**Kick-off memo: electric cylinder to replace air cylinders**

Builders of assembly and test machines want to replace air cylinders in pressing, riveting and testing stations, because they need to program position, speed and force. We will offer them a rod-type servo electric cylinder at a middle price. Expect 500 a year, built to order.

**Work**
- Stroke 100 mm at 100 mm/s, with a payload of 150 kg on the rod's axis. Outside guides take all side loads.
- Thrust of 3.39 kN continuously and 10.15 kN in short peaks, push and pull.
- 1.5 million double strokes at 3 kN.
- The rod may turn by 1° either way at most, and a reversal may lose 0.1 mm.
- It must find its own zero after a power cut, using a 24 V input.

**Fit**
- Front mounting: 40 mm pilot, four M6 screws on 68 x 38 mm. Rod thread: M16 x 1.5 male, as on ISO 15552 cylinders.
- Customers keep their 400 W, 220 V servo drives in the cabinet. These have dynamic braking.
- Each unit has a space 90 x 90 mm across. Leads may leave it on one open side.
- Length with the rod retracted, thread included: 600 mm at most.
- One fitter lifts it into place: 6 kg at most.

**Conditions**
- Workshop air with dust and oil mist, 5 to 40 °C, no washing down.
- Running past either end at full speed and continuous thrust must do no damage.
- Nobody works under the load. After a power cut it may sink, but no faster than 10 mm/s.
- Maintenance staff must be able to grease it without taking it apart.

Layout, processes and suppliers are open.

---

## What 400 W has to become

At 3,000 rpm, a 400 W motor gives 1.27 N·m, with 3.8 N·m at its peak. For 100 mm/s, one motor turn must move the rod 2 mm. With 85% efficiency this gives:

- Continuous: 1.27 x 2π / 0.002 x 0.85 = 3.39 kN.
- Peak: 3.8 x 2π / 0.002 x 0.85 = 10.15 kN.

I size the load path for 10.15 kN. The payload needs 150 x 9.81 = 1.47 kN.

## In line, with a gear stage before the screw

| Choice | Taken | Alternative | Why it loses |
|---|---|---|---|
| Motor place | in line | beside the barrel | 52 + 60 = 112 mm across; 90 is allowed |
| 2 mm per motor turn | 5:1 gear, 10 mm lead | 2 mm lead, no gear | 100 turns a double stroke, 150 million in all: needs 3 x ∛150 = 15.9 kN dynamic rating |
| | | 10 mm lead, no gear | 1.27 x 2π / 0.010 x 0.85 = 0.68 kN |
| Keeping the rod from turning | blocks in barrel grooves | flats on the rod | a round wiper lip cannot seal on flats |
| Power cut | drive's dynamic brake | holding brake | about 36 mm longer, and dearer; slow sinking is allowed |

With a 10 mm lead, the life target is 30 million turns, which needs 3 x ∛30 = 9.3 kN.

The barrel holds 106 mm of travel (the stroke and 3 mm spare at each end), a 79 mm piston and 9.5 mm at each end for a stop ring: 204 mm. From the rear, the sections are motor 104, gearbox 80, coupling 74, bearing block 28, barrel 204, flange with boss 23 and rod end 29. On its rear stop the rod stands 2 mm out of the boss, and at home another 3 mm, so the whole is 547 mm long.

## The thrust loop stays in front of the coupling

Thrust runs from rod to piston, nut, screw, bearings, block, barrel and flange. Coupling housing and gearbox see only torque and weight.

- **Screw:** 16 x 10, rated 10.8 kN dynamic and 23.5 kN static. At 3 kN it lasts (10.8/3)³ = 47 million turns. In a pull its 10.6 mm thread relief bears 10,150 / 88 = 115 MPa, or 181 MPa combined with 81 MPa of shear from the peak torque.
- **Thrust bearings:** a back-to-back pair of 60° angular contact bearings, 12 x 32 x 10, 11.8 kN dynamic and 21 kN static. They last (11.8/3)³ = 61 million turns.
- **Retaining ring:** in a push, its M34 x 1 thread holds the bearings. About 4.1 mm of full thread bears 10,150 / (0.75 x π x 33 x 4.1) = 32 MPa in shear.
- **Barrel screws:** four M6 at each end, 2.5 kN each in a push.
- **Rod:** 25 mm tube with an 18 mm bore, so that the screw runs inside it. Its thread relief leaves 79 mm²: 129 MPa in a pull.

## Torque through gears and coupling

One planetary stage fits in the motor's 60 mm square: module 0.6, sun 18, three planets 27, ring 72 teeth, so 1 + 72/18 = 5. Each sun mesh carries 1.27 / (3 x 0.0054) = 78 N, and 235 N at the peak. The planets run on needle bearings and hardened pins, held at both ends by carrier and plate. Pin holes are reamed through both together, since holes reamed apart can force the pins out of line. The two stay a pair.

The output gives 6.35 N·m, 19 at the peak. The jaw coupling is rated 12.5 and 25. On the screw's 10 mm end, the key alone would press the aluminium hub with 19 / 0.005 / (9 x 1.2) = 352 MPa, which is too much. The clamp's share has to be worked out, or hub and key must be longer.

## Keeping the rod straight without machining the grooves

Two acetal blocks on the piston run in opposite grooves of the barrel. After the gears' losses about 6 N·m is left, so each carries 153 N on a flank of 46 x 2.2 mm: 1.5 MPa. The grooves stay as extruded, 8.3 mm wide for blocks of 7.96. This costs play: 0.34 / 19.7 rad = 1° in all, or 0.027 mm of travel. The gears add about 15 arcmin, or 0.007 mm.

## Ends of travel, dirt and grease

A 6 mm polyurethane ring stops the piston at each end. I estimate 2 mm of squeeze and 8.5 kN in a full-speed run, below the peak load. A wiper cleans the rod, and O-rings seal both barrel spigots and the encoder cap. At home, the breather's hole in the barrel lines up with the piston's grease hole, which feeds the nut and both blocks. Both holes are on the leads' side, the only one sure to be open in a built-in unit. The nut's own hole faces them, so that grease reaches the nut first, and the guide bands' gaps face away, so that their ends don't run over the barrel's hole.

## Pieces at 500 a year

| Pieces | Material | Process and what it asks |
|---|---|---|
| Barrel, motor case, encoder cap | 6063-T6 | extruded, sawn, machined, anodised; constant outline |
| Motor shields, input adapter, output housing, bearing block | 6061-T6 | turned, then milled; bearing seat and spigot in one chucking |
| Coupling housing, adapter plate, front flange | 6061-T6 | milled from bar, anodised |
| Piston | 6061-T6 | turned, then milled |
| Motor shaft, input hub, carrier with plate | 42CrMo4 | turned; bearing seats ground |
| Ring gear | 42CrMo4 | turned, broached right through |
| Sun, planets | 16MnCr5 | hobbed, case-hardened; shank and bores ground |
| Rod, rod end, spacers, threaded rings | C45 | turned; rod hard-chromed |
| Rod bush; magnet holder | phosphor bronze; brass | turned |
| Guide blocks; tip block | acetal | milled; turned |
| Outlet covers; stop rings | PA6-GF30 V0; TPU | injection moulded; covers drafted 1.5° |
| Gaskets; encoder board | NBR; FR4 | die cut; etched and populated |

Stator and rotor, screw with nut, bearings, coupling, seals, magnets and connectors are bought.

## Leads on one face

Power and encoder leads leave on the same motor face, each under a cover with a gasket. The power lead's fourth core earths the case. The encoder plug has slack inside the cap, so it is connected before the cap closes. The home switch sits in a barrel slot, senses a ring magnet on the piston and takes a stock M5 cordset.

## Building it and opening it again

1. Fit thrust bearings and retaining ring in the block, then the screw with nut, piston and rod.
2. Slide the barrel over the piston, with the grease holes of both on the same side. Screw on block and flange.
3. Add coupling, housing, adapter plate and gearbox. Two key holes in the housing reach the coupling's clamp screws.
4. Bolt on the motor along its fluted corners, then clamp its shaft through the gearbox's side hole.

The motor comes off the same way, with the gearbox left closed.

## Check against the memo

| Target | Verdict |
|---|---|
| 100 mm, 100 mm/s | met: 106 - 2 x 3 = 100 mm; 3,000 / 60 / 5 x 10 = 100 mm/s |
| 150 kg; 3.39 kN continuous | payload met, at 1.47 kN; thrust not shown, as it rests on an assumed 85% efficiency, with no margin; to be tested with the motor hot at 40 °C. A shortfall means a stronger motor, and asking the customers about their 400 W drives |
| 10.15 kN peak | not shown either, on the same terms; to be tested once the screw's key is settled, with a proof test of the bearing block |
| 1.5 million double strokes | screw and thrust bearings met by rating, 47 and 61 million turns for 30, if preload keeps the bearing load under 11.8 / ∛30 = 3.8 kN; gears, guides and seals to be tested |
| Turn 1°, reversal 0.1 mm | 0.5° and about 0.035 mm from grooves and gears at nominal groove width; to be tested on the widest, with the play of nut and coupling. The turn leaves 2 x 19.7 x π/180 - 0.34 = 0.35 mm for groove tolerance and worn blocks; beyond that the grooves need machining |
| Own zero, 24 V | home switch fitted; the magnet's field at the switch to be tested |
| Mounting, rod thread, 400 W and 220 V | met: 40 mm pilot, four M6 on 68 x 38 mm, M16 x 1.5; the encoder's RS-485 data to be tested with the customers' drives, whose protocols we must ask for first |
| 90 x 90 mm | met: 80 x 73 mm without leads |
| 600 mm | met: 547 mm |
| 6 kg | about 5 kg, estimated; to be weighed |
| Dust, oil mist, 5 to 40 °C | to be tested |
| Overrun | to be tested; at the rear, a 2 mm squeeze would draw the chromed edge of a rod flush with the boss 0.5 mm behind the wiper's lip, which may let dirt in. The rod is 2 mm longer, which keeps the edge 2 - 0.5 = 1.5 mm outside |
| Sinking at 10 mm/s | about 4 mm/s, estimated; to be tested |
| Greasing from outside | met for nut and guide blocks, at home, through the hole on the leads' face; missed for gears, bearings and rod bush. Their first filling must be shown to last the 1.5 million double strokes, or they need grease points too |
| Middle price | not costed; to be done before release |

Weak spots:

- The block's rear spigot is only 2.5 mm thick round the M34 thread and may yield locally at the thread's mouth. This stays open: the stress there has to be worked out, and if it is too high, the thread must start deeper in the block.
- Without a brake the load sinks after a power cut. A load over people needs a motor with a brake.
- Carrier and plate can only be replaced together.

## Open points

- Grease life of gears, bearings and rod bush: to be settled before release, as it may add holes to the housings. The model that follows has no grease points for them.
- Screw's key and the block's rear spigot: their stresses at the peak are to be worked out before release, as they may change coupling hub, key and block.

design.py (build123d, millimetres) builds the pieces and their assembly, and ends with product, the parts list, where each made piece names the folder of its shop programs. Its other words: bodies: what moves as one, the first standing still; joins: how the copies of a body hold; joints: a tree, each at 0 in the pose drawn; stops: copies that meet at the end of a range; couples: gears, screws, belts and cables; cables: drawn only; order: each copy with the way it comes from, and how far; show: about six seconds of the product at work; stands: false if it is held, hung or bolted down; mounted: what a wall, door or bench holds; planet: wheels on a carrier; yearly: how many are made in a year; spec: the ratings, loads, sizes and flows of such a product; drives: what moves each axis; tools: tool points with their payload; unit: two parts of one bought reducer or screw; tolerances: datums, sizes and fits that matter, by piece. Part 1 of 3:

FILE: design.py
"""Inline servo electric cylinder: 400 W servo motor, 5:1 planetary gearbox, 16 x 10 ball screw, 100 mm stroke."""

import math
from collections import namedtuple
from itertools import accumulate

from build123d import *


# ---------------------------------------------------------------- the stack, from the floor up
CAP_H, REAR_T, CASE_L, FRONT_T = 39, 6, 52, 7
INPUT_L, RING_L, OUTPUT_L = 40, 20.5, 19.5
PLATE_T, HOUSING_L, BLOCK_L, BARREL_L, FLANGE_T, BOSS_H = 16, 58, 28, 204, 15, 8
(Z_REAR, Z_CASE, Z_FRONT, Z_INPUT, Z_RING, Z_OUTPUT, Z_PLATE, Z_HOUSING, Z_BLOCK, Z_BARREL, Z_FLANGE, Z_FACE, Z_BOSS) = accumulate(
    [CAP_H, REAR_T, CASE_L, FRONT_T, INPUT_L, RING_L, OUTPUT_L, PLATE_T, HOUSING_L, BLOCK_L, BARREL_L, FLANGE_T, BOSS_H])
STROKE, OVERRUN = 100, 3  # working travel, and the spare travel to each stop ring
HOME, TRAVEL = OVERRUN, STROKE + 2 * OVERRUN

# ---------------------------------------------------------------- fits and standard sizes
LEAD_IN, EDGE = 0.5, 0.3  # chamfers at seats and spigots; at small bores and free edges
SLIP, PRESS, SEAT = 0.05, 0.04, 0.01  # off a spigot; onto a pressed part; onto a shaft under a ball bearing (k5)
TIGHT = 0.02  # off a shaft in a close bore, and off a hole that grips a bought pin; onto one that a dowel slips into
AIR = 0.5  # a recess is this much deeper than its spigot
PITCH = {2: 0.4, 2.5: 0.45, 3: 0.5, 4: 0.7, 5: 0.8, 6: 1}
CLEAR = {2: 2.4, 2.5: 2.8, 3: 3.4, 4: 4.5, 5: 5.5, 6: 6.6}
SINK = {2: 4, 2.5: 5, 3: 6.5, 4: 8, 5: 9, 6: 11}  # counterbores for ISO 4762 heads
Bearing = namedtuple("Bearing", "bore outside width")
B6001, B6002, B6804, B6903, BSA201 = Bearing(12, 28, 8), Bearing(15, 32, 9), Bearing(20, 32, 7), Bearing(17, 30, 7), Bearing(12, 32, 10)
Circlip = namedtuple("Circlip", "groove thick lug back hole gap")
CLIP_10, CLIP_17, CLIP_20 = Circlip(9.6, 1, 3.3, 1.8, 1.5, 2.4), Circlip(16.2, 1, 3.8, 2.3, 1.7, 3.3), Circlip(19, 1.2, 4, 2.6, 2, 3.6)  # DIN 471
CLIP_30, CLIP_32 = Circlip(31.4, 1.2, 4.8, 3, 2, 5.5), Circlip(33.2, 1.5, 0, 2.3, 0, 8)  # DIN 472; snap ring SB 32, which has no lugs
CLIP_PLAY = 0.1
Key = namedtuple("Key", "width length sunk hub")
KEY_5, KEY_4, KEY_3 = Key(5, 12, 3, 2.3), Key(4, 20, 2.5, 1.8), Key(3, 12, 1.8, 1.4)  # DIN 6885 A
SEAL_T, MOTOR_SEAL_D, DUST_SEAL_D = 4, 24, 24  # slim lip seals
CORD, CORD_DEPTH, CORD_GROOVE, CORD_AT = 1.5, 1.25, 2, 2.5  # O-rings on spigots, squeezed by a sixth
DOWEL_D, DOWEL_L, DOWEL_IN, DOWEL_TIP = 3, 8, 5, 0.7  # ISO 8734; how deep it is pressed in; room under the reamer
DOWEL_SEAT, DOWEL_SLIP = (DOWEL_D - TIGHT, DOWEL_IN), (DOWEL_D + TIGHT, DOWEL_L - DOWEL_IN + 1)  # the hole that holds it, and the one that it clocks
REAR_DOWEL, FRONT_DOWEL = (10, 23), (-10, -23)  # in the two ends of the barrel
PLATE_DOWEL, BLOCK_DOWEL = (-23, 10), (-23, -10)  # in the two ends of the coupling housing
UP, DOWN, LEFT, RIGHT, BACK, FRONT = (0, 0, 1), (0, 0, -1), (-1, 0, 0), (1, 0, 0), (0, 1, 0), (0, -1, 0)

# A turned shape: outside and bore as (diameter, z) or (diameter, z, chamfer) from rear to front; a negative chamfer is a radius,
# and a fourth size the radius of an arc that leads to the point. Grooves are (diameter at the root, diameter at the mouth, z from, z to).
Turning = namedtuple("Turning", "outside inside grooves", defaults=[(), ()])


def polar(radius, angle):
    return radius * math.cos(math.radians(angle)), radius * math.sin(math.radians(angle))


def pinwheel(x, y):
    """A place and its three quarter turns."""
    return [(x, y), (-y, x), (-x, -y), (y, -x)]


# ---------------------------------------------------------------- motor
FRAME, PILOT_D, PILOT_H, MOUNT_CIRCLE = 60, 50, 3, 70  # the 60 mm servo flange: pilot 50, four M5 on a circle of 70
MOUNT_HOLES = pinwheel(*polar(MOUNT_CIRCLE / 2, 45))
MOUNT_SCREW_L, MOUNT_SINK_D, MOUNT_SINK = 12, 8.8, 3.5  # low heads, sunk flush under the flanges of motor and gearbox
BLANK_D = 82  # round about the corners of that flange
FLUTE_R, LOBE_R, FRONT_CORNER_R = 4.5, 2, 5
RIB_COUNT, RIB_PITCH, RIB_FROM, RIB_GAP, RIB_DEPTH = 4, 2.2, 10, 1.1, 0.8
TIE_ALONG, TIE_OUT = 16.5, 26
TIE_HOLES, CAP_HOLES = pinwheel(-TIE_ALONG, -TIE_OUT), pinwheel(TIE_ALONG, -TIE_OUT)
TIE_NOTCH_DEPTH, TIE_THREAD = 4, 10
HEAD_NOTCH_R, HEAD_NOTCH_DEPTH, CAP_NOTCH_R, CAP_NOTCH_DEPTH = 3.5, 6, 4, 6.5
CAP_BOSS_D, CAP_BOSS_H, CAP_BOSS_EDGE, CAP_BORE, CAP_FLOOR = 48, 2, 1.5, 48, 4
CAP_RECESS_D, CAP_RECESS = 24, 0.5
CAP_WINDOW_D, CAP_WINDOW_AT = 13, 20.5  # the board's plug passes through it, under the signal cover
CAP_CORD_ROOT = CAP_BORE - 2 * CORD_DEPTH
STATOR_D, STATOR_BORE, STACK_L, STATOR_AT, CASE_BORE = 54, 30, 32, 8.5, 52  # the potted end turns stand 3 off the front shield
SLOTS, TOOTH_W, SHOE_T, SLOT_MOUTH, YOKE_T, COIL_T, COIL_END, BUS_T = 12, 4, 1.5, 1.6, 3, 2.3, 4, 1
ROTOR_D, ROTOR_BORE, ROTOR_L, POLES = 29, 18, 34, 10
BOND = 0.04  # room for the adhesive round stator and rotor
Z_STATOR = Z_CASE + STATOR_AT
Z_ROTOR = Z_STATOR + (STACK_L - ROTOR_L) / 2
CASE_PORT_D, CASE_PORT_AT, TAIL_AT = 7, 6.3, 5.7  # the phase socket's seat; its solder cups lie midway between the seat's wall and the stator
PHASE_SOCKET, PHASE_SOCKET_FROM, PHASE_SPIGOT_L, PHASE_EAR = (12.6, 10, 8.4), -1.8, 2.5, (5.4, 1.5)
PHASE_NOSE, PHASE_PLUG, PHASE_PITCH = (9, 7, 3.6), (9.8, 7, 5.2), 3  # Micro-Fit 3.0, 3 ways
EARTH_Y, EARTH_AT, LUG_T, LUG_D, LUG_L, LUG_BARREL, LUG_TURN = -11, 7.2, 0.8, 5.5, 9, 2.8, 15  # the earth lug lies on bare metal
EARTH_WASHER = (3.2, 6, 0.4)  # DIN 6798 A
FRONT_SPIGOT_H, FRONT_HUB_D, FRONT_HUB_H, FRONT_SEAT_AT, FRONT_LIP_D, FRONT_LIP_T = 3, 38, 4.5, 4.5, 18, 1
REAR_SPIGOT_H, REAR_BOSS_H, REAR_RELIEF_D, REAR_LIP_D, REAR_SEAT_AT = 2, 7, 49, 22, -3
WAVE_H, WAVE_PRESS = 1.4, 0.3  # the wave washer's room, and how far it is drawn into the bearing
Z_FRONT_BEARING, Z_REAR_BEARING = Z_FRONT + FRONT_SEAT_AT - B6002.width, Z_REAR + REAR_SEAT_AT
SHAFT_D, SHAFT_OUT = 14, 30  # the 60 mm servo's shaft
SHAFT_COLLAR_D, SHAFT_NECK_D, STUB_D, STUB_L = 20, 16, 6, 5
SHAFT_REAR = 4  # leaves 1.9 between magnet and sensor, and 0.8 with the wave washer pushed flat
FRONT_SHIELD = Turning(
    [(FRONT_HUB_D, -FRONT_HUB_H, LEAD_IN), (FRONT_HUB_D, -FRONT_SPIGOT_H), (STATOR_D - SLIP, -FRONT_SPIGOT_H, LEAD_IN), (STATOR_D - SLIP, 0),
     (BLANK_D, 0), (BLANK_D, FRONT_T), (PILOT_D - SLIP, FRONT_T), (PILOT_D - SLIP, FRONT_T + PILOT_H, LEAD_IN)],
    [(B6002.outside, -FRONT_HUB_H, LEAD_IN), (B6002.outside, FRONT_SEAT_AT), (MOTOR_SEAL_D, FRONT_SEAT_AT, EDGE), (MOTOR_SEAL_D, FRONT_T + PILOT_H - FRONT_LIP_T),
     (FRONT_LIP_D, FRONT_T + PILOT_H - FRONT_LIP_T), (FRONT_LIP_D, FRONT_T + PILOT_H)])
REAR_BLANK_D = 72
REAR_SHIELD = Turning(
    [(CAP_BORE - SLIP, -REAR_BOSS_H, LEAD_IN), (CAP_BORE - SLIP, 0), (REAR_BLANK_D, 0), (REAR_BLANK_D, REAR_T), (CASE_BORE - SLIP, REAR_T), (CASE_BORE - SLIP, REAR_T + REAR_SPIGOT_H, LEAD_IN)],
    [(REAR_LIP_D, -REAR_BOSS_H, EDGE), (REAR_LIP_D, REAR_SEAT_AT - WAVE_H), (B6001.outside, REAR_SEAT_AT - WAVE_H), (B6001.outside, REAR_T, LEAD_IN),
     (REAR_RELIEF_D, REAR_T), (REAR_RELIEF_D, REAR_T + REAR_SPIGOT_H, EDGE)],
    [(CAP_CORD_ROOT, CAP_BORE - SLIP, -CORD_AT - CORD_GROOVE, -CORD_AT)])
CAP = Turning([(CAP_BOSS_D, 0, CAP_BOSS_EDGE), (CAP_BOSS_D, CAP_BOSS_H), (BLANK_D, CAP_BOSS_H), (BLANK_D, CAP_H)],
              [(CAP_RECESS_D, 0), (CAP_RECESS_D, CAP_RECESS), (0, CAP_RECESS), (0, CAP_FLOOR), (CAP_BORE, CAP_FLOOR), (CAP_BORE, CAP_H, LEAD_IN)])
CASE = Turning([(BLANK_D, 0), (BLANK_D, CASE_L)], [(CASE_BORE, 0, LEAD_IN), (CASE_BORE, STATOR_AT), (STATOR_D, STATOR_AT), (STATOR_D, CASE_L, LEAD_IN)])
Z_SHAFT = Z_REAR_BEARING - SHAFT_REAR - STUB_L
SHAFT_STEPS = [(STUB_D - BOND, STUB_L), (B6001.bore + SEAT, Z_REAR_BEARING + B6001.width - Z_SHAFT), (SHAFT_NECK_D, Z_ROTOR - 1 - Z_SHAFT),
               (ROTOR_BORE - BOND, Z_ROTOR + ROTOR_L - Z_SHAFT), (SHAFT_COLLAR_D, Z_FRONT_BEARING - Z_SHAFT), (B6002.bore + SEAT, Z_INPUT + PILOT_H + 1 - Z_SHAFT),
               (SHAFT_D - TIGHT, Z_INPUT + SHAFT_OUT - Z_SHAFT)]  # each diameter and where it ends


def stepped(steps, start=0):
    """The outside of a stepped shaft, with a lead-in at each end and at each step up."""
    sizes, points = [0, *(d for d, _ in steps), 0], []
    for k, (d, end) in enumerate(steps):
        points += [(d, start, EDGE * (d > sizes[k])), (d, end, EDGE * (d > sizes[k + 2]))]
        start = end
    return points


MOTOR_SHAFT = Turning(stepped(SHAFT_STEPS))

# ---------------------------------------------------------------- encoder
MAGNET_D, MAGNET_T, HOLDER_D, HOLDER_L, HOLDER_VENT = 6, 2.5, 10, 9, 3
POST_L, POST_STUD, POST_SOCKET, POST_AF, POST_THREAD, POST_CIRCLE, BOARD_D, BOARD_T = 12, 6, 5, 5, 7, 36, 45, 1.6
POSTS = [polar(POST_CIRCLE / 2, a) for a in (0, 120, 240)]
Z_BOARD = Z_REAR - REAR_BOSS_H - POST_L - BOARD_T
Z_HOLDER = Z_SHAFT + STUB_L - HOLDER_L
SOCKET, SOCKET_X, BOARD_PLUG, PLUG_IN, SOCKET_PITCH = (4.2, 9.5, 4.2), -12, (5.7, 7.5, 3), 3.2, 1.25  # JST GH, 5 ways
Z_SOCKET = Z_BOARD - SOCKET[2] / 2  # on the board's open side
LOOP_X, LOOP_R = 10, 4.5  # the slack of the encoder's cores lies under the board, so that the cap comes 50 off with the plug in
HOLDER = Turning([(HOLDER_D, 0, EDGE), (HOLDER_D, HOLDER_L, EDGE)],
                 [(MAGNET_D + 0.1, 0, EDGE), (MAGNET_D + 0.1, MAGNET_T), (HOLDER_VENT, MAGNET_T), (HOLDER_VENT, HOLDER_L - STUB_L - AIR), (STUB_D, HOLDER_L - STUB_L - AIR), (STUB_D, HOLDER_L, EDGE)])

# ---------------------------------------------------------------- outlets, leads and plugs
GASKET_T, GASKET_FIT, GASKET_RIM = 1, 0.85, 3  # as cut, and as squeezed
COVER_WALL, COVER_BASE, COVER_R, COVER_NOTCH_R, COVER_THREAD, COVER_FILLET, DRAFT = 1.8, 5.2, 1.2, 2.8, 4.8, 0.45, 1.5
LEAD_D, LEAD_BORE, COLLAR_D, COLLAR_T, LIP_D, LIP_T = 6, 4.4, 8, 1.5, 7.2, 0.8
POWER_ANGLE, POWER_RISE, POWER_BEND, POWER_RUN, POWER_OUT = 23, 2.3, 5.5, 50, 4.7
SIGNAL_ANGLE, SIGNAL_RUN = 28, 46
HOOD_FOOT, HOOD_TOP, HOOD_H = (18, 11), (15, 8.6), 2  # the wedge on the signal cover's slant, from which its lead leaves
HOOD_ROOM_FOOT, HOOD_ROOM_TOP, HOOD_WALL = (14, 9.1), (12, 7.2), 2.2
# An outlet cover: width, length and height; how far its crown is set in at the sides, the rear and the front; its screws; its place on the motor
Cover = namedtuple("Cover", "width length height side rear front screw_across screw_along z")
POWER_COVER = Cover(35, 32, 12, 3, 2.5, 0.3, 14.5, 3.5, 62)
SIGNAL_COVER = Cover(26, 22, 10.5, 2.5, 0.5, (10.5 - COVER_BASE) / math.tan(math.radians(SIGNAL_ANGLE)), 10, -5.5, 19.5)
X_COVER = -FRAME / 2 - GASKET_FIT
COVER_LEAN = COVER_BASE * math.tan(math.radians(DRAFT))
SIGNAL_OUT = (COVER_BASE + SIGNAL_COVER.height) / 2
SIGNAL_EXIT = SIGNAL_COVER.length / 2 - COVER_LEAN - (SIGNAL_OUT - COVER_BASE) / math.tan(math.radians(SIGNAL_ANGLE))
PLUG_L, PLUG_PITCH, PLUG_RIM, PLUG_GRIP, PLUG_POCKET, PIN_D = 24, 4.14, 0.75, 4, 3.2, 1  # Mini-Universal Mate-N-Lok
WING, LATCH, CATCH, CATCH_WINDOW = (1.8, 5, 9), (4.5, 1.2, 11), (6, 2, 5), (4, 1.2, 2.5)
POWER_CORE, SIGNAL_CORE, SWITCH_CORE = 1.4, 0.9, 0.5

# ---------------------------------------------------------------- gearbox
NECK_D, CORNER_D, DOME_R, DOME_BLEND, OUTPUT_FLANGE_T = 59.5, 80, 42, 3, 6
DOME_FROM, DOME_TO = (math.sqrt(DOME_R**2 - (d / 2) ** 2) for d in (CORNER_D, NECK_D))  # a ball about the middle of the motor's face
KEY_HOLE_D, CLAMP_OFFSET, KEY_HOLE_AT = 8, 10.5, 11.5
KEY_PLUG_L, KEY_PLUG_SUNK, KEY_PLUG_RIB_D, KEY_PLUG_STEM_D, KEY_WAY_D = 6, 3, 9, 3, 7.2  # a ribbed plug on a ledge, with a stem to pull it by
MODULE, SUN_TEETH, PLANET_TEETH, RING_TEETH, PRESSURE_ANGLE, BACKLASH = 0.6, 18, 27, 72, 20, 0.03  # a mesh bears 0.08 of error in its centres
RATIO = 1 + RING_TEETH / SUN_TEETH
PLANET_ANGLES = (0, 120, 240)
PLANETS = [polar(MODULE * (SUN_TEETH + PLANET_TEETH) / 2, a) for a in PLANET_ANGLES]
RING_SLIP = 0.04  # off the two spigots that centre sun and carrier in the ring gear
RING_SPIGOT_D, RING_SPIGOT_H, GEAR_CIRCLE, GEAR_SCREW_L, GEAR_SCREW_IN, GEAR_THREAD, MOTOR_THREAD = 45.5, 2, 52, 45, 8, 10, 11
GEAR_HOLES, INPUT_DOWEL, OUTPUT_DOWEL = pinwheel(*polar(GEAR_CIRCLE / 2, 70)), *pinwheel(*polar(GEAR_CIRCLE / 2, 25))[::2]
Z_GEAR_SCREW = Z_OUTPUT + GEAR_SCREW_IN - GEAR_SCREW_L
INPUT_ROOM_D, INPUT_ROOM_L, INPUT_SEAT_AT, INPUT_LIP_D = 36, 26, 31, 29
HUB_D, HUB_HEAD, HUB_BODY_D, HUB_AT, HUB_L, HUB_SLIT, HUB_SLIT_L, CLAMP_SEAT = 30, 13, 22, 5, 36.5, 1.5, 18, 4
HUB_SEAT_AT = INPUT_SEAT_AT - HUB_AT
SUN_SHANK_D, SUN_SHANK_L, SUN_W = 8, 10, 14
PLANET_W, PLANET_PLAY, SHIM_D, SHIM_T, PLANET_PIN_D, PLANET_PIN_L = 10, 0.2, 12, 0.5, 6, 20
NEEDLE_D, NEEDLE_L, NEEDLES, NEEDLE_ROLLER, NEEDLE_WALL = 10, 9, 12, 1.5, 0.5  # HK0609
CARRIER_D, CARRIER_T, CARRIER_AT, CARRIER_NECK_D, CARRIER_PLATE_T, CARRIER_PLATE_BORE = 38, 6.5, 16.5, 19.5, 2.5, 15
CARRIER_POST_H = PLANET_W + 2 * SHIM_T + PLANET_PLAY  # the plate seats on three posts, which set the planets' end play
PLANET_BAY, CARRIER_SCREW_AT, CARRIER_THREAD, CARRIER_COLLAR_D, FLAT_HEAD_D = 20, 14.5, 7, 16, 6.72
CARRIER_HOLES = [polar(CARRIER_SCREW_AT, a + 60) for a in PLANET_ANGLES]
OUTPUT_ROOM_D, OUTPUT_ROOM_L, OUTPUT_SEAT_AT, OUTPUT_LIP_D, OUTPUT_SHAFT_OUT, KEY_SEAT_L = 40, 3, 6.5, 26.5, 36, 14
Z_HUB, Z_CARRIER = Z_INPUT + HUB_AT, Z_RING + CARRIER_AT
Z_PLANET = Z_CARRIER - SHIM_T - PLANET_PLAY / 2 - PLANET_W
Z_CARRIER_PLATE = Z_CARRIER - CARRIER_POST_H - CARRIER_PLATE_T
CARRIER_SEAT_AT, CARRIER_L = Z_OUTPUT + OUTPUT_SEAT_AT - Z_CARRIER, Z_PLATE + OUTPUT_SHAFT_OUT - Z_CARRIER
CARRIER_CLIP_AT, CARRIER_KEY_AT = CARRIER_SEAT_AT + 2 * B6903.width, CARRIER_L - KEY_SEAT_L / 2
INPUT_ADAPTER = Turning(
    [(CORNER_D, 0), (CORNER_D, DOME_FROM), (NECK_D, DOME_TO, -DOME_BLEND, DOME_R), (NECK_D, INPUT_L, EDGE), (RING_SPIGOT_D - RING_SLIP, INPUT_L), (RING_SPIGOT_D - RING_SLIP, INPUT_L + RING_SPIGOT_H, LEAD_IN)],
    [(PILOT_D, 0, LEAD_IN), (PILOT_D, PILOT_H + AIR), (INPUT_ROOM_D, PILOT_H + AIR, EDGE), (INPUT_ROOM_D, INPUT_ROOM_L), (INPUT_LIP_D, INPUT_ROOM_L, LEAD_IN),
     (INPUT_LIP_D, INPUT_SEAT_AT), (B6804.outside, INPUT_SEAT_AT), (B6804.outside, INPUT_L + RING_SPIGOT_H, LEAD_IN)],
    [(CLIP_32.groove, B6804.outside, INPUT_SEAT_AT + B6804.width, INPUT_SEAT_AT + B6804.width + CLIP_32.thick + CLIP_PLAY)])
RING_TIP_D, RING_RECESS = MODULE * (RING_TEETH - 2), RING_SPIGOT_H + AIR
RING_BLANK = Turning(
    [(FRAME, 0, EDGE), (FRAME, RING_L, EDGE)],
    [(RING_SPIGOT_D, 0, EDGE), (RING_SPIGOT_D, RING_RECESS), (RING_TIP_D, RING_RECESS), (RING_TIP_D, RING_L - RING_RECESS), (RING_SPIGOT_D, RING_L - RING_RECESS), (RING_SPIGOT_D, RING_L, EDGE)])
OUTPUT_HOUSING = Turning(
    [(RING_SPIGOT_D - RING_SLIP, -RING_SPIGOT_H, LEAD_IN), (RING_SPIGOT_D - RING_SLIP, 0), (NECK_D, 0, EDGE), (NECK_D, OUTPUT_L - OUTPUT_FLANGE_T), (CORNER_D, OUTPUT_L - OUTPUT_FLANGE_T),
     (CORNER_D, OUTPUT_L), (PILOT_D - SLIP, OUTPUT_L), (PILOT_D - SLIP, OUTPUT_L + PILOT_H, LEAD_IN)],
    [(OUTPUT_ROOM_D, -RING_SPIGOT_H, EDGE), (OUTPUT_ROOM_D, OUTPUT_ROOM_L), (B6903.outside, OUTPUT_ROOM_L, LEAD_IN), (B6903.outside, OUTPUT_SEAT_AT + 2 * B6903.width),
     (OUTPUT_LIP_D, OUTPUT_SEAT_AT + 2 * B6903.width), (OUTPUT_LIP_D, OUTPUT_L + PILOT_H)],
    [(CLIP_30.groove, B6903.outside, OUTPUT_SEAT_AT - CLIP_30.thick - CLIP_PLAY, OUTPUT_SEAT_AT)])
INPUT_HUB = Turning(  # its bearing seat is ground to size: pressing the sun in swells it to k5
    stepped([(HUB_D, HUB_HEAD), (HUB_BODY_D, HUB_SEAT_AT), (B6804.bore, HUB_L)]),
    [(SHAFT_D, 0, LEAD_IN), (SHAFT_D, HUB_SEAT_AT), (SUN_SHANK_D, HUB_SEAT_AT), (SUN_SHANK_D, HUB_L, EDGE)],
    [(CLIP_20.groove, B6804.bore, HUB_SEAT_AT + B6804.width, HUB_SEAT_AT + B6804.width + CLIP_20.thick + CLIP_PLAY)])
SUN_BLANK = Turning([(SUN_SHANK_D + 0.03, -SUN_SHANK_L, LEAD_IN), (SUN_SHANK_D + 0.03, 0), (MODULE * (SUN_TEETH + 2), 0), (MODULE * (SUN_TEETH + 2), SUN_W, LEAD_IN)], (),
                    [(SUN_SHANK_D - 0.5, SUN_SHANK_D + 0.03, -1, 0)])
PLANET_BLANK = Turning([(MODULE * (PLANET_TEETH + 2), 0, EDGE), (MODULE * (PLANET_TEETH + 2), PLANET_W, EDGE)], [(NEEDLE_D - TIGHT, 0, EDGE), (NEEDLE_D - TIGHT, PLANET_W, EDGE)])
CARRIER = Turning(
    stepped([(CARRIER_D, CARRIER_T), (CARRIER_NECK_D, CARRIER_SEAT_AT), (B6903.bore + SEAT, CARRIER_CLIP_AT + 3), (CARRIER_COLLAR_D, CARRIER_L - KEY_SEAT_L),
             (SHAFT_D - TIGHT, CARRIER_L)], -CARRIER_POST_H),
    [(CARRIER_PLATE_BORE, -CARRIER_POST_H), (CARRIER_PLATE_BORE, 0), (0, 0), (0, CARRIER_L)],
    [(CLIP_17.groove, B6903.bore + SEAT, CARRIER_CLIP_AT, CARRIER_CLIP_AT + CLIP_17.thick + CLIP_PLAY)])
CARRIER_PLATE = Turning([(CARRIER_D, 0, EDGE), (CARRIER_D, CARRIER_PLATE_T, EDGE)], [(CARRIER_PLATE_BORE, 0, EDGE), (CARRIER_PLATE_BORE, CARRIER_PLATE_T, EDGE)])

# ---------------------------------------------------------------- coupling, its housing and the adapter plate
CORNER_CUT, SIDE_HOLE_Y, SIDE_THREAD = 5, 17, 8
COUPLING_D, COUPLING_HUB, COUPLING_GAP, COUPLING_SLIT = 30, KEY_SEAT_L, 12, 1  # each hub stands against a shoulder of its shaft
JAW_L, JAW_BORE, JAW_LEAD_IN, SPIDER_T, SPIDER_BORE = 11, 16, 1, 11, 8  # the spider floats between the hubs
HOUSING_BORE, HOUSING_SEAT_D, HOUSING_SPIGOT_H, PLATE_BORE, PLATE_SINK, PLATE_THREAD, HOUSING_SINK, HOUSING_THREAD = 36, 39, 3, 33, 9, 11, 26, 10
PLATE_HOLES, HOUSING_HOLES = pinwheel(23.5, 0), [(x * 9, y * 22) for x in (-1, 1) for y in (-1, 1)]
Z_COUPLING = Z_PLATE + OUTPUT_SHAFT_OUT - COUPLING_HUB
Z_SCREW_HUB = Z_COUPLING + 2 * COUPLING_HUB + COUPLING_GAP
# Key holes in the housing's +x face as (y, z): a key in each hub's clamp screw clocks its jaws, and tightens it
HOUSING_KEY_HOLES = [(CLAMP_OFFSET, Z_COUPLING + COUPLING_HUB / 2 - Z_HOUSING), (-CLAMP_OFFSET, Z_SCREW_HUB - COUPLING_HUB / 2 - Z_HOUSING)]
ADAPTER_PLATE = Turning([(BLANK_D, 0), (BLANK_D, PLATE_T), (HOUSING_BORE - SLIP, PLATE_T), (HOUSING_BORE - SLIP, PLATE_T + HOUSING_SPIGOT_H, LEAD_IN)],
                        [(PILOT_D, 0, LEAD_IN), (PILOT_D, PILOT_H + AIR), (PLATE_BORE, PILOT_H + AIR, LEAD_IN), (PLATE_BORE, PLATE_T + HOUSING_SPIGOT_H)])
HOUSING_SEAT_AT = HOUSING_L - HOUSING_SPIGOT_H - AIR
COUPLING_HOUSING = Turning([(BLANK_D, 0), (BLANK_D, HOUSING_L)],
                           [(HOUSING_BORE, 0, LEAD_IN), (HOUSING_BORE, HOUSING_SEAT_AT), (HOUSING_SEAT_D, HOUSING_SEAT_AT), (HOUSING_SEAT_D, HOUSING_L, LEAD_IN)])

# ---------------------------------------------------------------- barrel and its two ends
BARREL_W, BARREL_R, BARREL_BOLT = 52, 6, 19  # four M6 on a square of 38
BARREL_HOLES = pinwheel(BARREL_BOLT, BARREL_BOLT)
FLAT_HALF, VALLEY_FROM, VALLEY_TO, VALLEY_DEPTH, LOBE_FROM, LOBE_BLEND, DIE_R = 13.5, 15, 17, 3, 18, 2.5, 0.4
SLOT_AT, SLOT_W, SLOT_LIP, SLOT_ROOM, SLOT_DEPTH = 8, 4, 1.2, 6, 3.5  # T-slots for cylinder switches
BORE, RAW_BORE = 38, 37.4  # as bored, in line with the seats of block and flange, and as extruded
BARREL_SEAT_D, BARREL_SPIGOT_H, BARREL_THREAD, BARREL_SINK = 44, 7, 16, 6.5
GROOVE_W, GROOVE_TO = 8.3, 21.4  # two opposite guide grooves, left as extruded
CORD_ROOT = BARREL_SEAT_D - 2 * CORD_DEPTH
# A stop ring is a buffer of polyurethane, 95 Shore A. A run into it at full speed and rated thrust squeezes it by 2 and ends at 8.5 kN
STOP_D, STOP_BORE, STOP_T, STOP_SUNK, STOP_TAPER, STOP_PLAY = 36, 28, 6, 3.5, 0.5, 0.1
BARB, BARB_FROM, BARB_TO = 0.5, 0.2, 2.2  # a stop ring's barb, and its groove above the floor of the seat
BARB_GROOVE_D, STOP_FACE = STOP_D + 2 * (BARB + STOP_PLAY), BARREL_SPIGOT_H - STOP_SUNK + STOP_T
THRUST_AT, THRUST_RELIEF_D, BLOCK_LIP_D, DUST_SEAL_AT = 5, 26, 22, 27
THRUST_TO = THRUST_AT + 2 * BSA201.width
LOCK_PITCH, LOCK_NOSE_L, LOCK_PIN = 1, 1.5, 3  # of both threaded rings: each presses with a plain nose, and is set with a pin spanner
LOCK_RUN_OUT, LOCK_NOSE_UNDER = 1.6 * LOCK_PITCH, 2.4 * LOCK_PITCH
RETAINER_D, RETAINER_L, RETAINER_BORE, RETAINER_PIN_AT = 34, 7, 17, 13
RETAINER_THREAD_TO = THRUST_AT + AIR - LOCK_RUN_OUT
SPACER_D, SPACER_L, LOCKNUT_D, LOCKNUT_AF, LOCKNUT_L = 16, 8, 22, 19, 8
FLANGE_L, BOSS_D = 80, 40
FLANGE_HOLES = [(x * BARREL_BOLT, y * 34) for x in (-1, 1) for y in (-1, 1)]
ROD_D, WIPER_D, WIPER_T = 25, 33, 5
WIPER_SEAT = 7  # the chromed rod stands 6.5 past the lip at home, 3.5 on the stop ring, and 1.5 with the ring squeezed by 2
BUSH_D, FLANGE_LIP_D, FLANGE_LIP_T = 30, 26, 1.5
BUSH_BORE = ROD_D + 0.03  # pressing the bush in closes it to H7
BUSH_END = FLANGE_T + BOSS_H - WIPER_SEAT - FLANGE_LIP_T
BUSH_L = BUSH_END + BARREL_SPIGOT_H - STOP_SUNK  # flush with the stop ring's seat, so that it backs the ring
SWITCH_Y, SWITCH_AT, SWITCH_HEAD, SWITCH_CUT, SWITCH_SHIFT = 11, 24.5, (6, 11, 14), 3.5, 1
SWITCH_FOOT, SWITCH_SEAT, SWITCH_NUT, SWITCH_NUT_NECK = (3.1, 3.8, 13), 3, (3.8, 5.5, 2), 1  # foot and hammer nut drop into the slot from the side
SWITCH_NUT_ROOM = 7  # the gap in the foot, in which the nut makes its quarter turn
M5_D, M5_L, M5_BORE, M5_NECK, M5_OUT = 5, 4, 3.5, 2, 3.5  # the switch's own connector, M5 x 0.5 (IEC 61076-2-105), faces the motor
M5_PINS, M5_LEADS_D, M5_LEADS_L = [polar(M5_BORE / 4, a) for a in (90, 180, 270)], 2.5, 2  # and their leads to the sensor inside
BEARING_BLOCK = Turning(
    [(HOUSING_SEAT_D - SLIP, -HOUSING_SPIGOT_H, LEAD_IN), (HOUSING_SEAT_D - SLIP, 0), (BLANK_D, 0), (BLANK_D, BLOCK_L), (BARREL_SEAT_D - SLIP, BLOCK_L), (BARREL_SEAT_D - SLIP, BLOCK_L + BARREL_SPIGOT_H, LEAD_IN)],
    [(RETAINER_D, -HOUSING_SPIGOT_H, EDGE), (RETAINER_D, RETAINER_THREAD_TO), (RETAINER_D - LOCK_PITCH, RETAINER_THREAD_TO), (RETAINER_D - LOCK_PITCH, THRUST_AT + AIR),
     (BSA201.outside, THRUST_AT + AIR, EDGE), (BSA201.outside, THRUST_TO), (THRUST_RELIEF_D, THRUST_TO), (THRUST_RELIEF_D, THRUST_TO + AIR), (BLOCK_LIP_D, THRUST_TO + AIR),
     (BLOCK_LIP_D, DUST_SEAL_AT), (DUST_SEAL_D, DUST_SEAL_AT), (DUST_SEAL_D, BLOCK_L + BARREL_SPIGOT_H - STOP_SUNK, LEAD_IN),
     (STOP_D, BLOCK_L + BARREL_SPIGOT_H - STOP_SUNK), (STOP_D, BLOCK_L + BARREL_SPIGOT_H, EDGE)],
    [(CORD_ROOT, BARREL_SEAT_D - SLIP, BLOCK_L + CORD_AT, BLOCK_L + CORD_AT + CORD_GROOVE),
     (BARB_GROOVE_D, STOP_D, *(BLOCK_L + BARREL_SPIGOT_H - STOP_SUNK + z for z in (BARB_FROM, BARB_TO)))])
FRONT_FLANGE = Turning(
    [(BARREL_SEAT_D - SLIP, -BARREL_SPIGOT_H, LEAD_IN), (BARREL_SEAT_D - SLIP, 0), (2 * FLANGE_L, 0), (2 * FLANGE_L, FLANGE_T), (BOSS_D - SLIP, FLANGE_T), (BOSS_D - SLIP, FLANGE_T + BOSS_H, EDGE)],
    [(STOP_D, -BARREL_SPIGOT_H, EDGE), (STOP_D, STOP_SUNK - BARREL_SPIGOT_H), (BUSH_D, STOP_SUNK - BARREL_SPIGOT_H, LEAD_IN), (BUSH_D, BUSH_END), (FLANGE_LIP_D, BUSH_END),
     (FLANGE_LIP_D, BUSH_END + FLANGE_LIP_T), (WIPER_D, BUSH_END + FLANGE_LIP_T), (WIPER_D, FLANGE_T + BOSS_H, EDGE)],
    [(CORD_ROOT, BARREL_SEAT_D - SLIP, -CORD_AT - CORD_GROOVE, -CORD_AT), (BARB_GROOVE_D, STOP_D, *(STOP_SUNK - BARREL_SPIGOT_H - z for z in (BARB_TO, BARB_FROM)))])
BARREL = Turning([(BLANK_D, 0), (BLANK_D, BARREL_L)],
                 [(BARREL_SEAT_D, 0, LEAD_IN), (BARREL_SEAT_D, BARREL_SPIGOT_H + AIR), (BORE, BARREL_SPIGOT_H + AIR, LEAD_IN), (BORE, BARREL_L - BARREL_SPIGOT_H - AIR, LEAD_IN),
                  (BARREL_SEAT_D, BARREL_L - BARREL_SPIGOT_H - AIR), (BARREL_SEAT_D, BARREL_L, LEAD_IN)])
ROD_BUSH = Turning([(BUSH_D + PRESS, 0, LEAD_IN), (BUSH_D + PRESS, BUSH_L, LEAD_IN)], [(BUSH_BORE, 0, LEAD_IN), (BUSH_BORE, BUSH_L, LEAD_IN)])
STOP_RING = Turning(
    [(STOP_D + 2 * BARB, 0, BARB + EDGE), (STOP_D + 2 * BARB, BARB_TO - STOP_PLAY), (STOP_D - STOP_PLAY, BARB_TO - STOP_PLAY), (STOP_D - 2 * STOP_TAPER, STOP_T)],
    [(STOP_BORE + STOP_TAPER, 0), (STOP_BORE, STOP_T)])


def nosed(d, length):
    """The outside of a threaded ring."""
    return [(d, 0, 0.7), (d, length - LOCK_NOSE_L, 0.7), (d - LOCK_NOSE_UNDER, length - LOCK_NOSE_L), (d - LOCK_NOSE_UNDER, length)]


RETAINING_RING = Turning(nosed(RETAINER_D, RETAINER_L), [(RETAINER_BORE, 0), (RETAINER_BORE, RETAINER_L - 1), (THRUST_RELIEF_D, RETAINER_L - 1), (THRUST_RELIEF_D, RETAINER_L)])
SPACER = Turning([(SPACER_D, 0, EDGE), (SPACER_D, SPACER_L, EDGE)], [(BSA201.bore + 0.1, 0, EDGE), (BSA201.bore + 0.1, SPACER_L, EDGE)])

# ---------------------------------------------------------------- screw, piston and rod
SCREW_D, SCREW_LEAD, SCREW_L, JOURNAL_THREAD, DRIVE_END_D, TIP_D, TIP_L = 16, 10, 179, 10, 10, 10, 12
BALL_D, BALL_CIRCLE = 3.2, 16.6  # the ball track
NUT_D, NUT_L, NUT_WIPER_D, NUT_WIPER_SUNK, NUT_OIL_AT, OIL_D = 28, 45, 21, 1, 38, 3  # a cylindrical nut with keyway and grease groove
LOCK_RING_D, LOCK_RING_L, LOCK_RING_BORE, LOCK_RING_PIN_AT = 30, 7, 18, 11.5  # it clamps the nut against the piston's shoulder
PISTON_D, PISTON_L, PISTON_ROOM_D, PISTON_ROOM_L = BORE - 0.5, BARREL_L - 2 * STOP_FACE - TRAVEL, 23, 7
BAND_D, BAND_ROOT, BAND_W, BAND_FROM_END, RING_MAGNET_D, RING_MAGNET_BORE, RING_MAGNET_T = BORE - 0.1, 35, 6, 2, 37, 32, 7
GUIDE_W, GUIDE_L, GUIDE_H, GUIDE_R, GUIDE_FLOOR, GUIDE_AT = 8, 52, 5.6, 3, 15.5, 43.5  # two greased blocks: their flanks bear 1.5 MPa at rated thrust
GUIDE_SINK, GUIDE_OIL_D, GUIDE_PLAY, GUIDE_END_PLAY = 2.8, 1.5, 0.04, 0.3
ROD_L, ROD_BORE, ROD_THREAD_D, ROD_PITCH, ROD_THREAD_L = 159, 18, 22, 1, 14  # the tube's M22 x 1 bears 21 MPa at peak thrust
ROD_OUT = 2  # how far the rod stands out of the boss on its rear stop
TIP_BLOCK_D, TIP_BLOCK_L = 17.7, 8
ROD_PLAY = 0.07  # as ground; its chrome brings the rod to f7
PLUG_D, PLUG_THREAD_L, FINE_PITCH = 20, 23, 1.5
STUD_D, STUD_L, ROD_COLLAR_H, ROD_FLATS = 16, 25, 4, 22  # M16 x 1.5, the rod thread of ISO 15552 cylinders
Z_THRUST = Z_BLOCK + THRUST_AT
Z_SCREW = Z_BLOCK + THRUST_TO + SPACER_L
Z_PISTON, Z_ROD = Z_BARREL + STOP_FACE, Z_BOSS + ROD_OUT - ROD_L
JOURNAL_L, NUT_SUNK = Z_SCREW - Z_SCREW_HUB, LOCK_RING_L
NUT_SEAT, ROD_SEAT, LOCK_THREAD_TO = NUT_SUNK + NUT_L, Z_ROD + ROD_THREAD_L - Z_PISTON, NUT_SUNK + AIR - LOCK_RUN_OUT
NUT_KEY_AT, OIL_AT, GUIDE_SCREW_AT = NUT_SUNK + NUT_L / 2, NUT_SUNK + NUT_OIL_AT, NUT_SEAT + PISTON_ROOM_L / 2
BANDS_AT = BAND_FROM_END, PISTON_L - BAND_FROM_END - BAND_W
RING_MAGNET_AT = Z_BARREL + SWITCH_AT + SWITCH_SHIFT - RING_MAGNET_T / 2 - Z_PISTON - HOME
DRIVE_KEY_AT = -JOURNAL_L - KEY_SEAT_L / 2
PISTON = Turning(
    [(PISTON_D, 0, LEAD_IN), (PISTON_D, PISTON_L, LEAD_IN)],
    [(LOCK_RING_D, 0, EDGE), (LOCK_RING_D, LOCK_THREAD_TO), (LOCK_RING_D - LOCK_PITCH, LOCK_THREAD_TO), (LOCK_RING_D - LOCK_PITCH, NUT_SUNK + AIR), (NUT_D, NUT_SUNK + AIR, EDGE),
     (NUT_D, NUT_SEAT), (PISTON_ROOM_D, NUT_SEAT), (PISTON_ROOM_D, NUT_SEAT + PISTON_ROOM_L), (ROD_THREAD_D, NUT_SEAT + PISTON_ROOM_L), (ROD_THREAD_D, ROD_SEAT),
     (ROD_D, ROD_SEAT), (ROD_D, PISTON_L, LEAD_IN)],
    [*((BAND_ROOT, PISTON_D, z, z + BAND_W) for z in BANDS_AT), (RING_MAGNET_BORE, PISTON_D, RING_MAGNET_AT, RING_MAGNET_AT + RING_MAGNET_T)])
NUT_LOCK_RING = Turning(nosed(LOCK_RING_D, LOCK_RING_L), [(LOCK_RING_BORE, 0), (LOCK_RING_BORE, LOCK_RING_L)])
ROD = Turning(
    [(ROD_THREAD_D, 0, 0.7), (ROD_THREAD_D, ROD_THREAD_L), (ROD_D - ROD_PLAY, ROD_THREAD_L, EDGE), (ROD_D - ROD_PLAY, ROD_L, LEAD_IN)],
    [(ROD_BORE, 0, LEAD_IN), (ROD_BORE, ROD_L - PLUG_THREAD_L - 6), (PLUG_D - FINE_PITCH, ROD_L - PLUG_THREAD_L - 6), (PLUG_D - FINE_PITCH, ROD_L - PLUG_THREAD_L - 3),
     (PLUG_D, ROD_L - PLUG_THREAD_L - 3), (PLUG_D, ROD_L, EDGE)],
    [(ROD_THREAD_D - 1.4 * ROD_PITCH, ROD_THREAD_D, ROD_THREAD_L - 2 * ROD_PITCH, ROD_THREAD_L)])
ROD_END = Turning(
    [(PLUG_D, -PLUG_THREAD_L, 1), (PLUG_D, 0), (ROD_D - 2 * ROD_PLAY, 0), (ROD_D - 2 * ROD_PLAY, ROD_COLLAR_H, LEAD_IN), (STUD_D, ROD_COLLAR_H), (STUD_D, ROD_COLLAR_H + STUD_L, 1)], (),
    [(PLUG_D - 1.4 * FINE_PITCH, PLUG_D, -2 * FINE_PITCH, 0), (STUD_D - 1.4 * FINE_PITCH, STUD_D, ROD_COLLAR_H, ROD_COLLAR_H + 2 * FINE_PITCH)])
TIP_BLOCK = Turning([(TIP_BLOCK_D, 0, LEAD_IN), (TIP_BLOCK_D, TIP_BLOCK_L, LEAD_IN)], [(TIP_D + 0.1, 0, EDGE), (TIP_D + 0.1, TIP_BLOCK_L, EDGE)])
BALL_SCREW = Turning(
    stepped([(DRIVE_END_D - TIGHT, -JOURNAL_L), (BSA201.bore, 0), (SCREW_D, SCREW_L), (TIP_D, SCREW_L + TIP_L)], -JOURNAL_L - KEY_SEAT_L), (),
    [(BSA201.bore - 1.4, BSA201.bore, JOURNAL_THREAD - JOURNAL_L, JOURNAL_THREAD - JOURNAL_L + 1.5), (CLIP_10.groove, TIP_D, SCREW_L + TIP_BLOCK_L, SCREW_L + TIP_BLOCK_L + CLIP_10.thick + CLIP_PLAY)])
BALL_NUT = Turning(
    stepped([(NUT_D - TIGHT, NUT_L)]),
    [(NUT_WIPER_D, 0), (NUT_WIPER_D, NUT_WIPER_SUNK), (SCREW_D, NUT_WIPER_SUNK), (SCREW_D, NUT_L - NUT_WIPER_SUNK), (NUT_WIPER_D, NUT_L - NUT_WIPER_SUNK), (NUT_WIPER_D, NUT_L)],
    [(NUT_D - 1.5, NUT_D, NUT_OIL_AT - OIL_D / 2, NUT_OIL_AT + OIL_D / 2)])


# ================================================================ sketches and hole tools
def half_section(turning):
    """The half section of a turned shape, in the XZ plane."""
    inside = turning.inside or [(0, turning.outside[0][1]), (0, turning.outside[-1][1])]
    corners = [(d / 2, z, *more) for d, z, *more in [*turning.outside, *reversed(inside)]]
    with BuildSketch(Plane.XZ) as section:
        with BuildLine():
            for last, corner in zip([corners[-1], *corners], corners):
                RadiusArc(last[:2], corner[:2], -corner[3]) if len(corner) > 3 else Line(last[:2], corner[:2])
        make_face()
        for r, z, size in (corner[:3] for corner in corners if len(corner) > 2 and corner[2]):
            vertex = section.vertices().sort_by_distance((r, z))[0]
            chamfer(vertex, size) if size > 0 else fillet(vertex, -size)
        for root, mouth, start, end in turning.grooves:
            with Locations((mouth / 2, (start + end) / 2)):
                Rectangle(abs(root - mouth), end - start, mode=Mode.SUBTRACT)
    return section.sketch


def drilled_at(points, z, way):
    """The mouths of holes in a face at z that looks along way."""
    return [Plane((x, y, z), z_dir=way).location for x, y in points]


def side_mouth(x, y, z, way):
    return Plane((x, y, z), x_dir=UP, z_dir=way).location


def core_depth(d, thread):
    """How deep the tap drill's full diameter goes under a blind thread."""
    return thread + 2 * PITCH[d]


def blind_thread(d, thread):
    """The room of a blind tapped hole, from its mouth down."""
    core, depth = (d - PITCH[d]) / 2, core_depth(d, thread)
    with BuildPart() as room:
        with BuildSketch(Plane.XZ):
            Polygon((0, 0), (0, -depth), (core, -depth), (core, -thread), (d / 2, -thread), (d / 2, 0), align=None)
        revolve(axis=Axis.Z)
    return room.part


def dowel_hole(d, depth):
    """The room of a reamed dowel hole with its lead-in, from its mouth down."""
    r, core = d / 2, DOWEL_D / 2 - 0.1
    with BuildPart() as room:
        with BuildSketch(Plane.XZ):
            Polygon((0, 0), (0, -depth - DOWEL_TIP), (core, -depth - DOWEL_TIP), (core, -depth), (r, -depth), (r, -EDGE), (r + EDGE, 0), align=None)
        revolve(axis=Axis.Z)
    return room.part


def cut_square(width):
    """The outline of the black housings: a square with its corners cut off."""
    with BuildSketch() as outline:
        Rectangle(width, width)
        chamfer(outline.vertices(), CORNER_CUT)
    return outline.sketch

def motor_outline(ribbed=False):
    """The motor's square, fluted at the corners for its mounting screws."""
    wall = MOUNT_HOLES[0][0] - FLUTE_R
    with BuildSketch() as outline:
        Rectangle(FRAME, FRAME)
        with Locations(*pinwheel(wall + FRAME / 4, wall + FRAME / 4)):
            RectangleRounded(FRAME / 2, FRAME / 2, FLUTE_R, mode=Mode.SUBTRACT)
        fillet(outline.vertices().filter_by(lambda v: max(abs(v.X), abs(v.Y)) > FRAME / 2 - 0.01), LOBE_R)
        if ribbed:
            with Locations(*[(x * (RIB_FROM + RIB_GAP / 2 + k * RIB_PITCH), y * FRAME / 2) for k in range(RIB_COUNT) for x in (-1, 1) for y in (-1, 1)]):
                SlotOverall(2 * RIB_DEPTH, RIB_GAP, rotation=90, mode=Mode.SUBTRACT)
    return outline.sketch


def lobe_notches(holes, radius):
    """Open corners round the screws in the motor's lobes."""
    with BuildSketch() as notches:
        with Locations(*[(x + math.copysign(radius, x), y + math.copysign(radius, y)) for x, y in holes]):
            RectangleRounded(4 * radius, 4 * radius, radius)
    return notches.sketch


def barrel_section():
    """The extruded section: lobed corners, two wide flats, two T-slots in each of the other faces, bore, guide grooves and screw ports."""
    half = BARREL_W / 2
    valley = [(FLAT_HALF, half), (VALLEY_FROM, half - VALLEY_DEPTH), (VALLEY_TO, half - VALLEY_DEPTH), (LOBE_FROM, half)]
    quarter = [*valley, (half, half), *((y, x) for x, y in reversed(valley))]
    with BuildSketch() as section:
        with BuildLine():
            Polyline(*[pinwheel(x, y)[-k] for k in range(4) for x, y in quarter], close=True)
        make_face()
        with Locations(*[(x * half, y * SLOT_AT) for x in (-1, 1) for y in (-1, 1)]):
            Rectangle(2 * SLOT_DEPTH, SLOT_W, mode=Mode.SUBTRACT)
        with Locations(*[(x * (half - (SLOT_DEPTH + SLOT_LIP) / 2), y * SLOT_AT) for x in (-1, 1) for y in (-1, 1)]):
            Rectangle(SLOT_DEPTH - SLOT_LIP, SLOT_ROOM, mode=Mode.SUBTRACT)
        sharp = [(v.X, v.Y, min(abs(v.X), abs(v.Y))) for v in section.vertices()]
        for radius, chosen in ((BARREL_R, lambda n: n > LOBE_FROM + 1), (LOBE_BLEND, lambda n: abs(n - LOBE_FROM) < 0.1), (DIE_R, lambda n: n < LOBE_FROM - 0.5)):
            fillet([v for v in section.vertices() if any(math.dist((v.X, v.Y), (x, y)) < 0.01 and chosen(n) for x, y, n in sharp)], radius)
        Circle(RAW_BORE / 2, mode=Mode.SUBTRACT)
        RectangleRounded(GROOVE_W, 2 * GROOVE_TO, DIE_R, mode=Mode.SUBTRACT)
        with Locations(*BARREL_HOLES):
            Circle((6 - PITCH[6]) / 2, mode=Mode.SUBTRACT)
    return section.sketch


def involute_outline(teeth, low, high, thinner):
    """Involute teeth between the radii low and high, the first along +x; for a ring gear they are its gaps."""
    pitch, angle = MODULE * teeth / 2, math.radians(PRESSURE_ANGLE)
    base, involute = pitch * math.cos(angle), lambda a: math.tan(a) - a
    half = lambda r: math.degrees((math.pi * MODULE / 2 - thinner) / (2 * pitch) + involute(angle) - involute(math.acos(min(base / r, 1))))
    radii = [max(low, base) + (high - max(low, base)) * k for k in (0, 0.15, 0.4, 0.7, 1)]
    with BuildSketch() as outline:
        with BuildLine():
            for middle in (k * 360 / teeth for k in range(teeth)):
                for side in (-1, 1):
                    Spline(*[polar(r, middle + side * half(r)) for r in radii])
                    if low < base:
                        Line(polar(low, middle + side * half(low)), polar(base, middle + side * half(base)))
                CenterArc((0, 0), high, middle - half(high), 2 * half(high))
                CenterArc((0, 0), low, middle + half(low), 360 / teeth - 2 * half(low))
        make_face()
    return outline.sketch


def gear_outline(teeth):
    return involute_outline(teeth, MODULE * (teeth / 2 - 1.25), MODULE * (teeth / 2 + 1.1), BACKLASH)


def ring_outline():
    return involute_outline(RING_TEETH, RING_TIP_D / 2, MODULE * (RING_TEETH / 2 + 1.25), -BACKLASH)


# ================================================================ motor
def make_encoder_cap():
    with BuildPart() as cap:
        revolve(half_section(CAP), Axis.Z)
        extrude(motor_outline(), CAP_H, mode=Mode.INTERSECT)
        extrude(lobe_notches(CAP_HOLES, CAP_NOTCH_R), CAP_BOSS_H + CAP_NOTCH_DEPTH, dir=UP, mode=Mode.SUBTRACT)
        extrude(Pos(Z=CAP_H) * lobe_notches(TIE_HOLES, HEAD_NOTCH_R), HEAD_NOTCH_DEPTH, dir=DOWN, mode=Mode.SUBTRACT)
        with Locations(*CAP_HOLES):
            Hole(CLEAR[3] / 2)
        with Locations(side_mouth(-FRAME / 2, 0, CAP_WINDOW_AT, LEFT)):
            Hole(CAP_WINDOW_D / 2, FRAME / 4)
        with Locations(*[side_mouth(-FRAME / 2, y, z, LEFT) for y, z in cover_screws(SIGNAL_COVER)]):
            add(blind_thread(2.5, COVER_THREAD), mode=Mode.SUBTRACT)
    return cap.part


def make_rear_shield():
    with BuildPart() as shield:
        revolve(half_section(REAR_SHIELD), Axis.Z)
        extrude(motor_outline(), FRAME, both=True, mode=Mode.INTERSECT)
        with Locations(*TIE_HOLES):
            Hole(CLEAR[3] / 2)
        with Locations(*CAP_HOLES):
            Hole(3 / 2)
        with Locations(*drilled_at(POSTS, -REAR_BOSS_H, DOWN)):
            add(blind_thread(2.5, POST_THREAD), mode=Mode.SUBTRACT)
    return shield.part


def case_port():
    """The phase socket's seat in the case: a slot round its three solder cups."""
    with BuildSketch(Plane((-FRAME / 2, 0, CASE_PORT_AT), x_dir=FRONT, z_dir=LEFT)) as port:
        SlotCenterToCenter(2 * PHASE_PITCH, CASE_PORT_D)
    return port.sketch


def make_motor_case():
    with BuildPart() as case:
        revolve(half_section(CASE), Axis.Z)
        extrude(motor_outline(ribbed=True), CASE_L, mode=Mode.INTERSECT)
        with Locations(*drilled_at(TIE_HOLES, 0, DOWN), *drilled_at(TIE_HOLES, CASE_L, UP)):
            add(blind_thread(3, TIE_THREAD), mode=Mode.SUBTRACT)
        extrude(case_port(), FRAME / 4, dir=RIGHT, mode=Mode.SUBTRACT)
        with Locations(*[side_mouth(-FRAME / 2, side * EARTH_Y, EARTH_AT, LEFT) for side in (-1, 1)]):  # for the phase socket and the earth lug
            Hole(3 / 2, FRAME / 4)
        with Locations(*[side_mouth(-FRAME / 2, y, z - Z_CASE, LEFT) for y, z in cover_screws(POWER_COVER)]):
            add(blind_thread(2.5, COVER_THREAD), mode=Mode.SUBTRACT)
    return case.part


def tie_notches():
    """Side notches in the front shield for the heads of its screws."""
    with BuildSketch() as notches:
        with PolarLocations(0, 4):
            with Locations((-TIE_ALONG, -TIE_OUT - SINK[3] / 2)):
                SlotCenterToCenter(SINK[3], SINK[3], rotation=90)
    return notches.sketch


def front_outline():
    with BuildSketch() as outline:
        RectangleRounded(FRAME, FRAME, FRONT_CORNER_R)
    return outline.sketch


def make_front_shield():
    with BuildPart() as shield:
        revolve(half_section(FRONT_SHIELD), Axis.Z)
        extrude(front_outline(), FRAME, both=True, mode=Mode.INTERSECT)
        extrude(Pos(Z=FRONT_T) * tie_notches(), TIE_NOTCH_DEPTH, dir=DOWN, mode=Mode.SUBTRACT)
        with Locations(*drilled_at(MOUNT_HOLES, 0, DOWN)):
            CounterBoreHole(CLEAR[5] / 2, MOUNT_SINK_D / 2, MOUNT_SINK)
        with Locations(*TIE_HOLES):
            Hole(CLEAR[3] / 2)
    return shield.part


def make_motor_shaft():
    with BuildPart() as shaft:
        revolve(half_section(MOTOR_SHAFT), Axis.Z)
    return shaft.part


def make_stator_stack():
    with BuildPart() as stack:
        with BuildSketch():
            Circle(STATOR_D / 2 - YOKE_T)
            Circle(STATOR_BORE / 2 + SHOE_T, mode=Mode.SUBTRACT)
            with PolarLocations(STATOR_D / 3, SLOTS):
                Rectangle(STATOR_D / 3, TOOTH_W, mode=Mode.SUBTRACT)
            with PolarLocations(STATOR_BORE / 2, SLOTS, 180 / SLOTS):
                Rectangle(4 * SHOE_T, SLOT_MOUTH)
            Circle(STATOR_BORE / 2)
        room = extrude(amount=STACK_L, mode=Mode.PRIVATE)
        Cylinder((STATOR_D - BOND) / 2, STACK_L, align=(Align.CENTER, Align.CENTER, Align.MIN))
        add(room, mode=Mode.SUBTRACT)
    return stack.part


COIL_FROM, COIL_TO = STATOR_BORE / 2 + SHOE_T + 0.1, STATOR_D / 2 - YOKE_T - 0.6


def make_stator_windings():
    with BuildPart() as windings:
        with BuildSketch(*[Plane((*polar(COIL_FROM, a), STACK_L / 2), x_dir=UP, z_dir=(*polar(1, a), 0)) for a in range(0, 360, 360 // SLOTS)]):
            RectangleRounded(STACK_L + 2 * COIL_END, TOOTH_W + 2 * COIL_T, COIL_T + 1)
            Rectangle(STACK_L, TOOTH_W, mode=Mode.SUBTRACT)
        extrude(amount=COIL_TO - COIL_FROM)
        with BuildSketch(Plane.XY.offset(-COIL_END)):  # the ring that joins the coils in star
            Circle(COIL_TO - 2)
            Circle(COIL_FROM + 1, mode=Mode.SUBTRACT)
        extrude(amount=BUS_T, both=True)
    return windings.part


def make_rotor():
    with BuildPart() as rotor:
        with BuildSketch():
            Circle(ROTOR_D / 2)
            Circle(ROTOR_BORE / 2, mode=Mode.SUBTRACT)
            with PolarLocations(ROTOR_D / 2, POLES):
                Rectangle(5, 1, mode=Mode.SUBTRACT)  # between the magnets
        extrude(amount=ROTOR_L)
    return rotor.part


def make_magnet_holder():
    with BuildPart() as holder:
        revolve(half_section(HOLDER), Axis.Z)
    return holder.part


def make_encoder_board():
    with BuildPart() as board:
        with BuildSketch():
            Circle(BOARD_D / 2)
            with Locations(*POSTS):
                Circle(2.7 / 2, mode=Mode.SUBTRACT)
        extrude(amount=BOARD_T)
    return board.part


def make_board_socket():
    with BuildPart() as socket:
        Box(*SOCKET)
        with Locations((PLUG_IN - SOCKET[0] / 2, 0, 0)):
            Box(BOARD_PLUG[0], *(size - PRESS for size in BOARD_PLUG[1:]), align=(Align.MAX, Align.CENTER, Align.CENTER), mode=Mode.SUBTRACT)
    return socket.part


def make_board_plug():
    with BuildPart() as plug:
        Box(*BOARD_PLUG, align=(Align.MAX, Align.CENTER, Align.CENTER))
        with Locations((-BOARD_PLUG[0] + 1, 0, BOARD_PLUG[2] / 2)):
            Box(2, 3, 2)  # the latch, which also keys it
    return plug.part
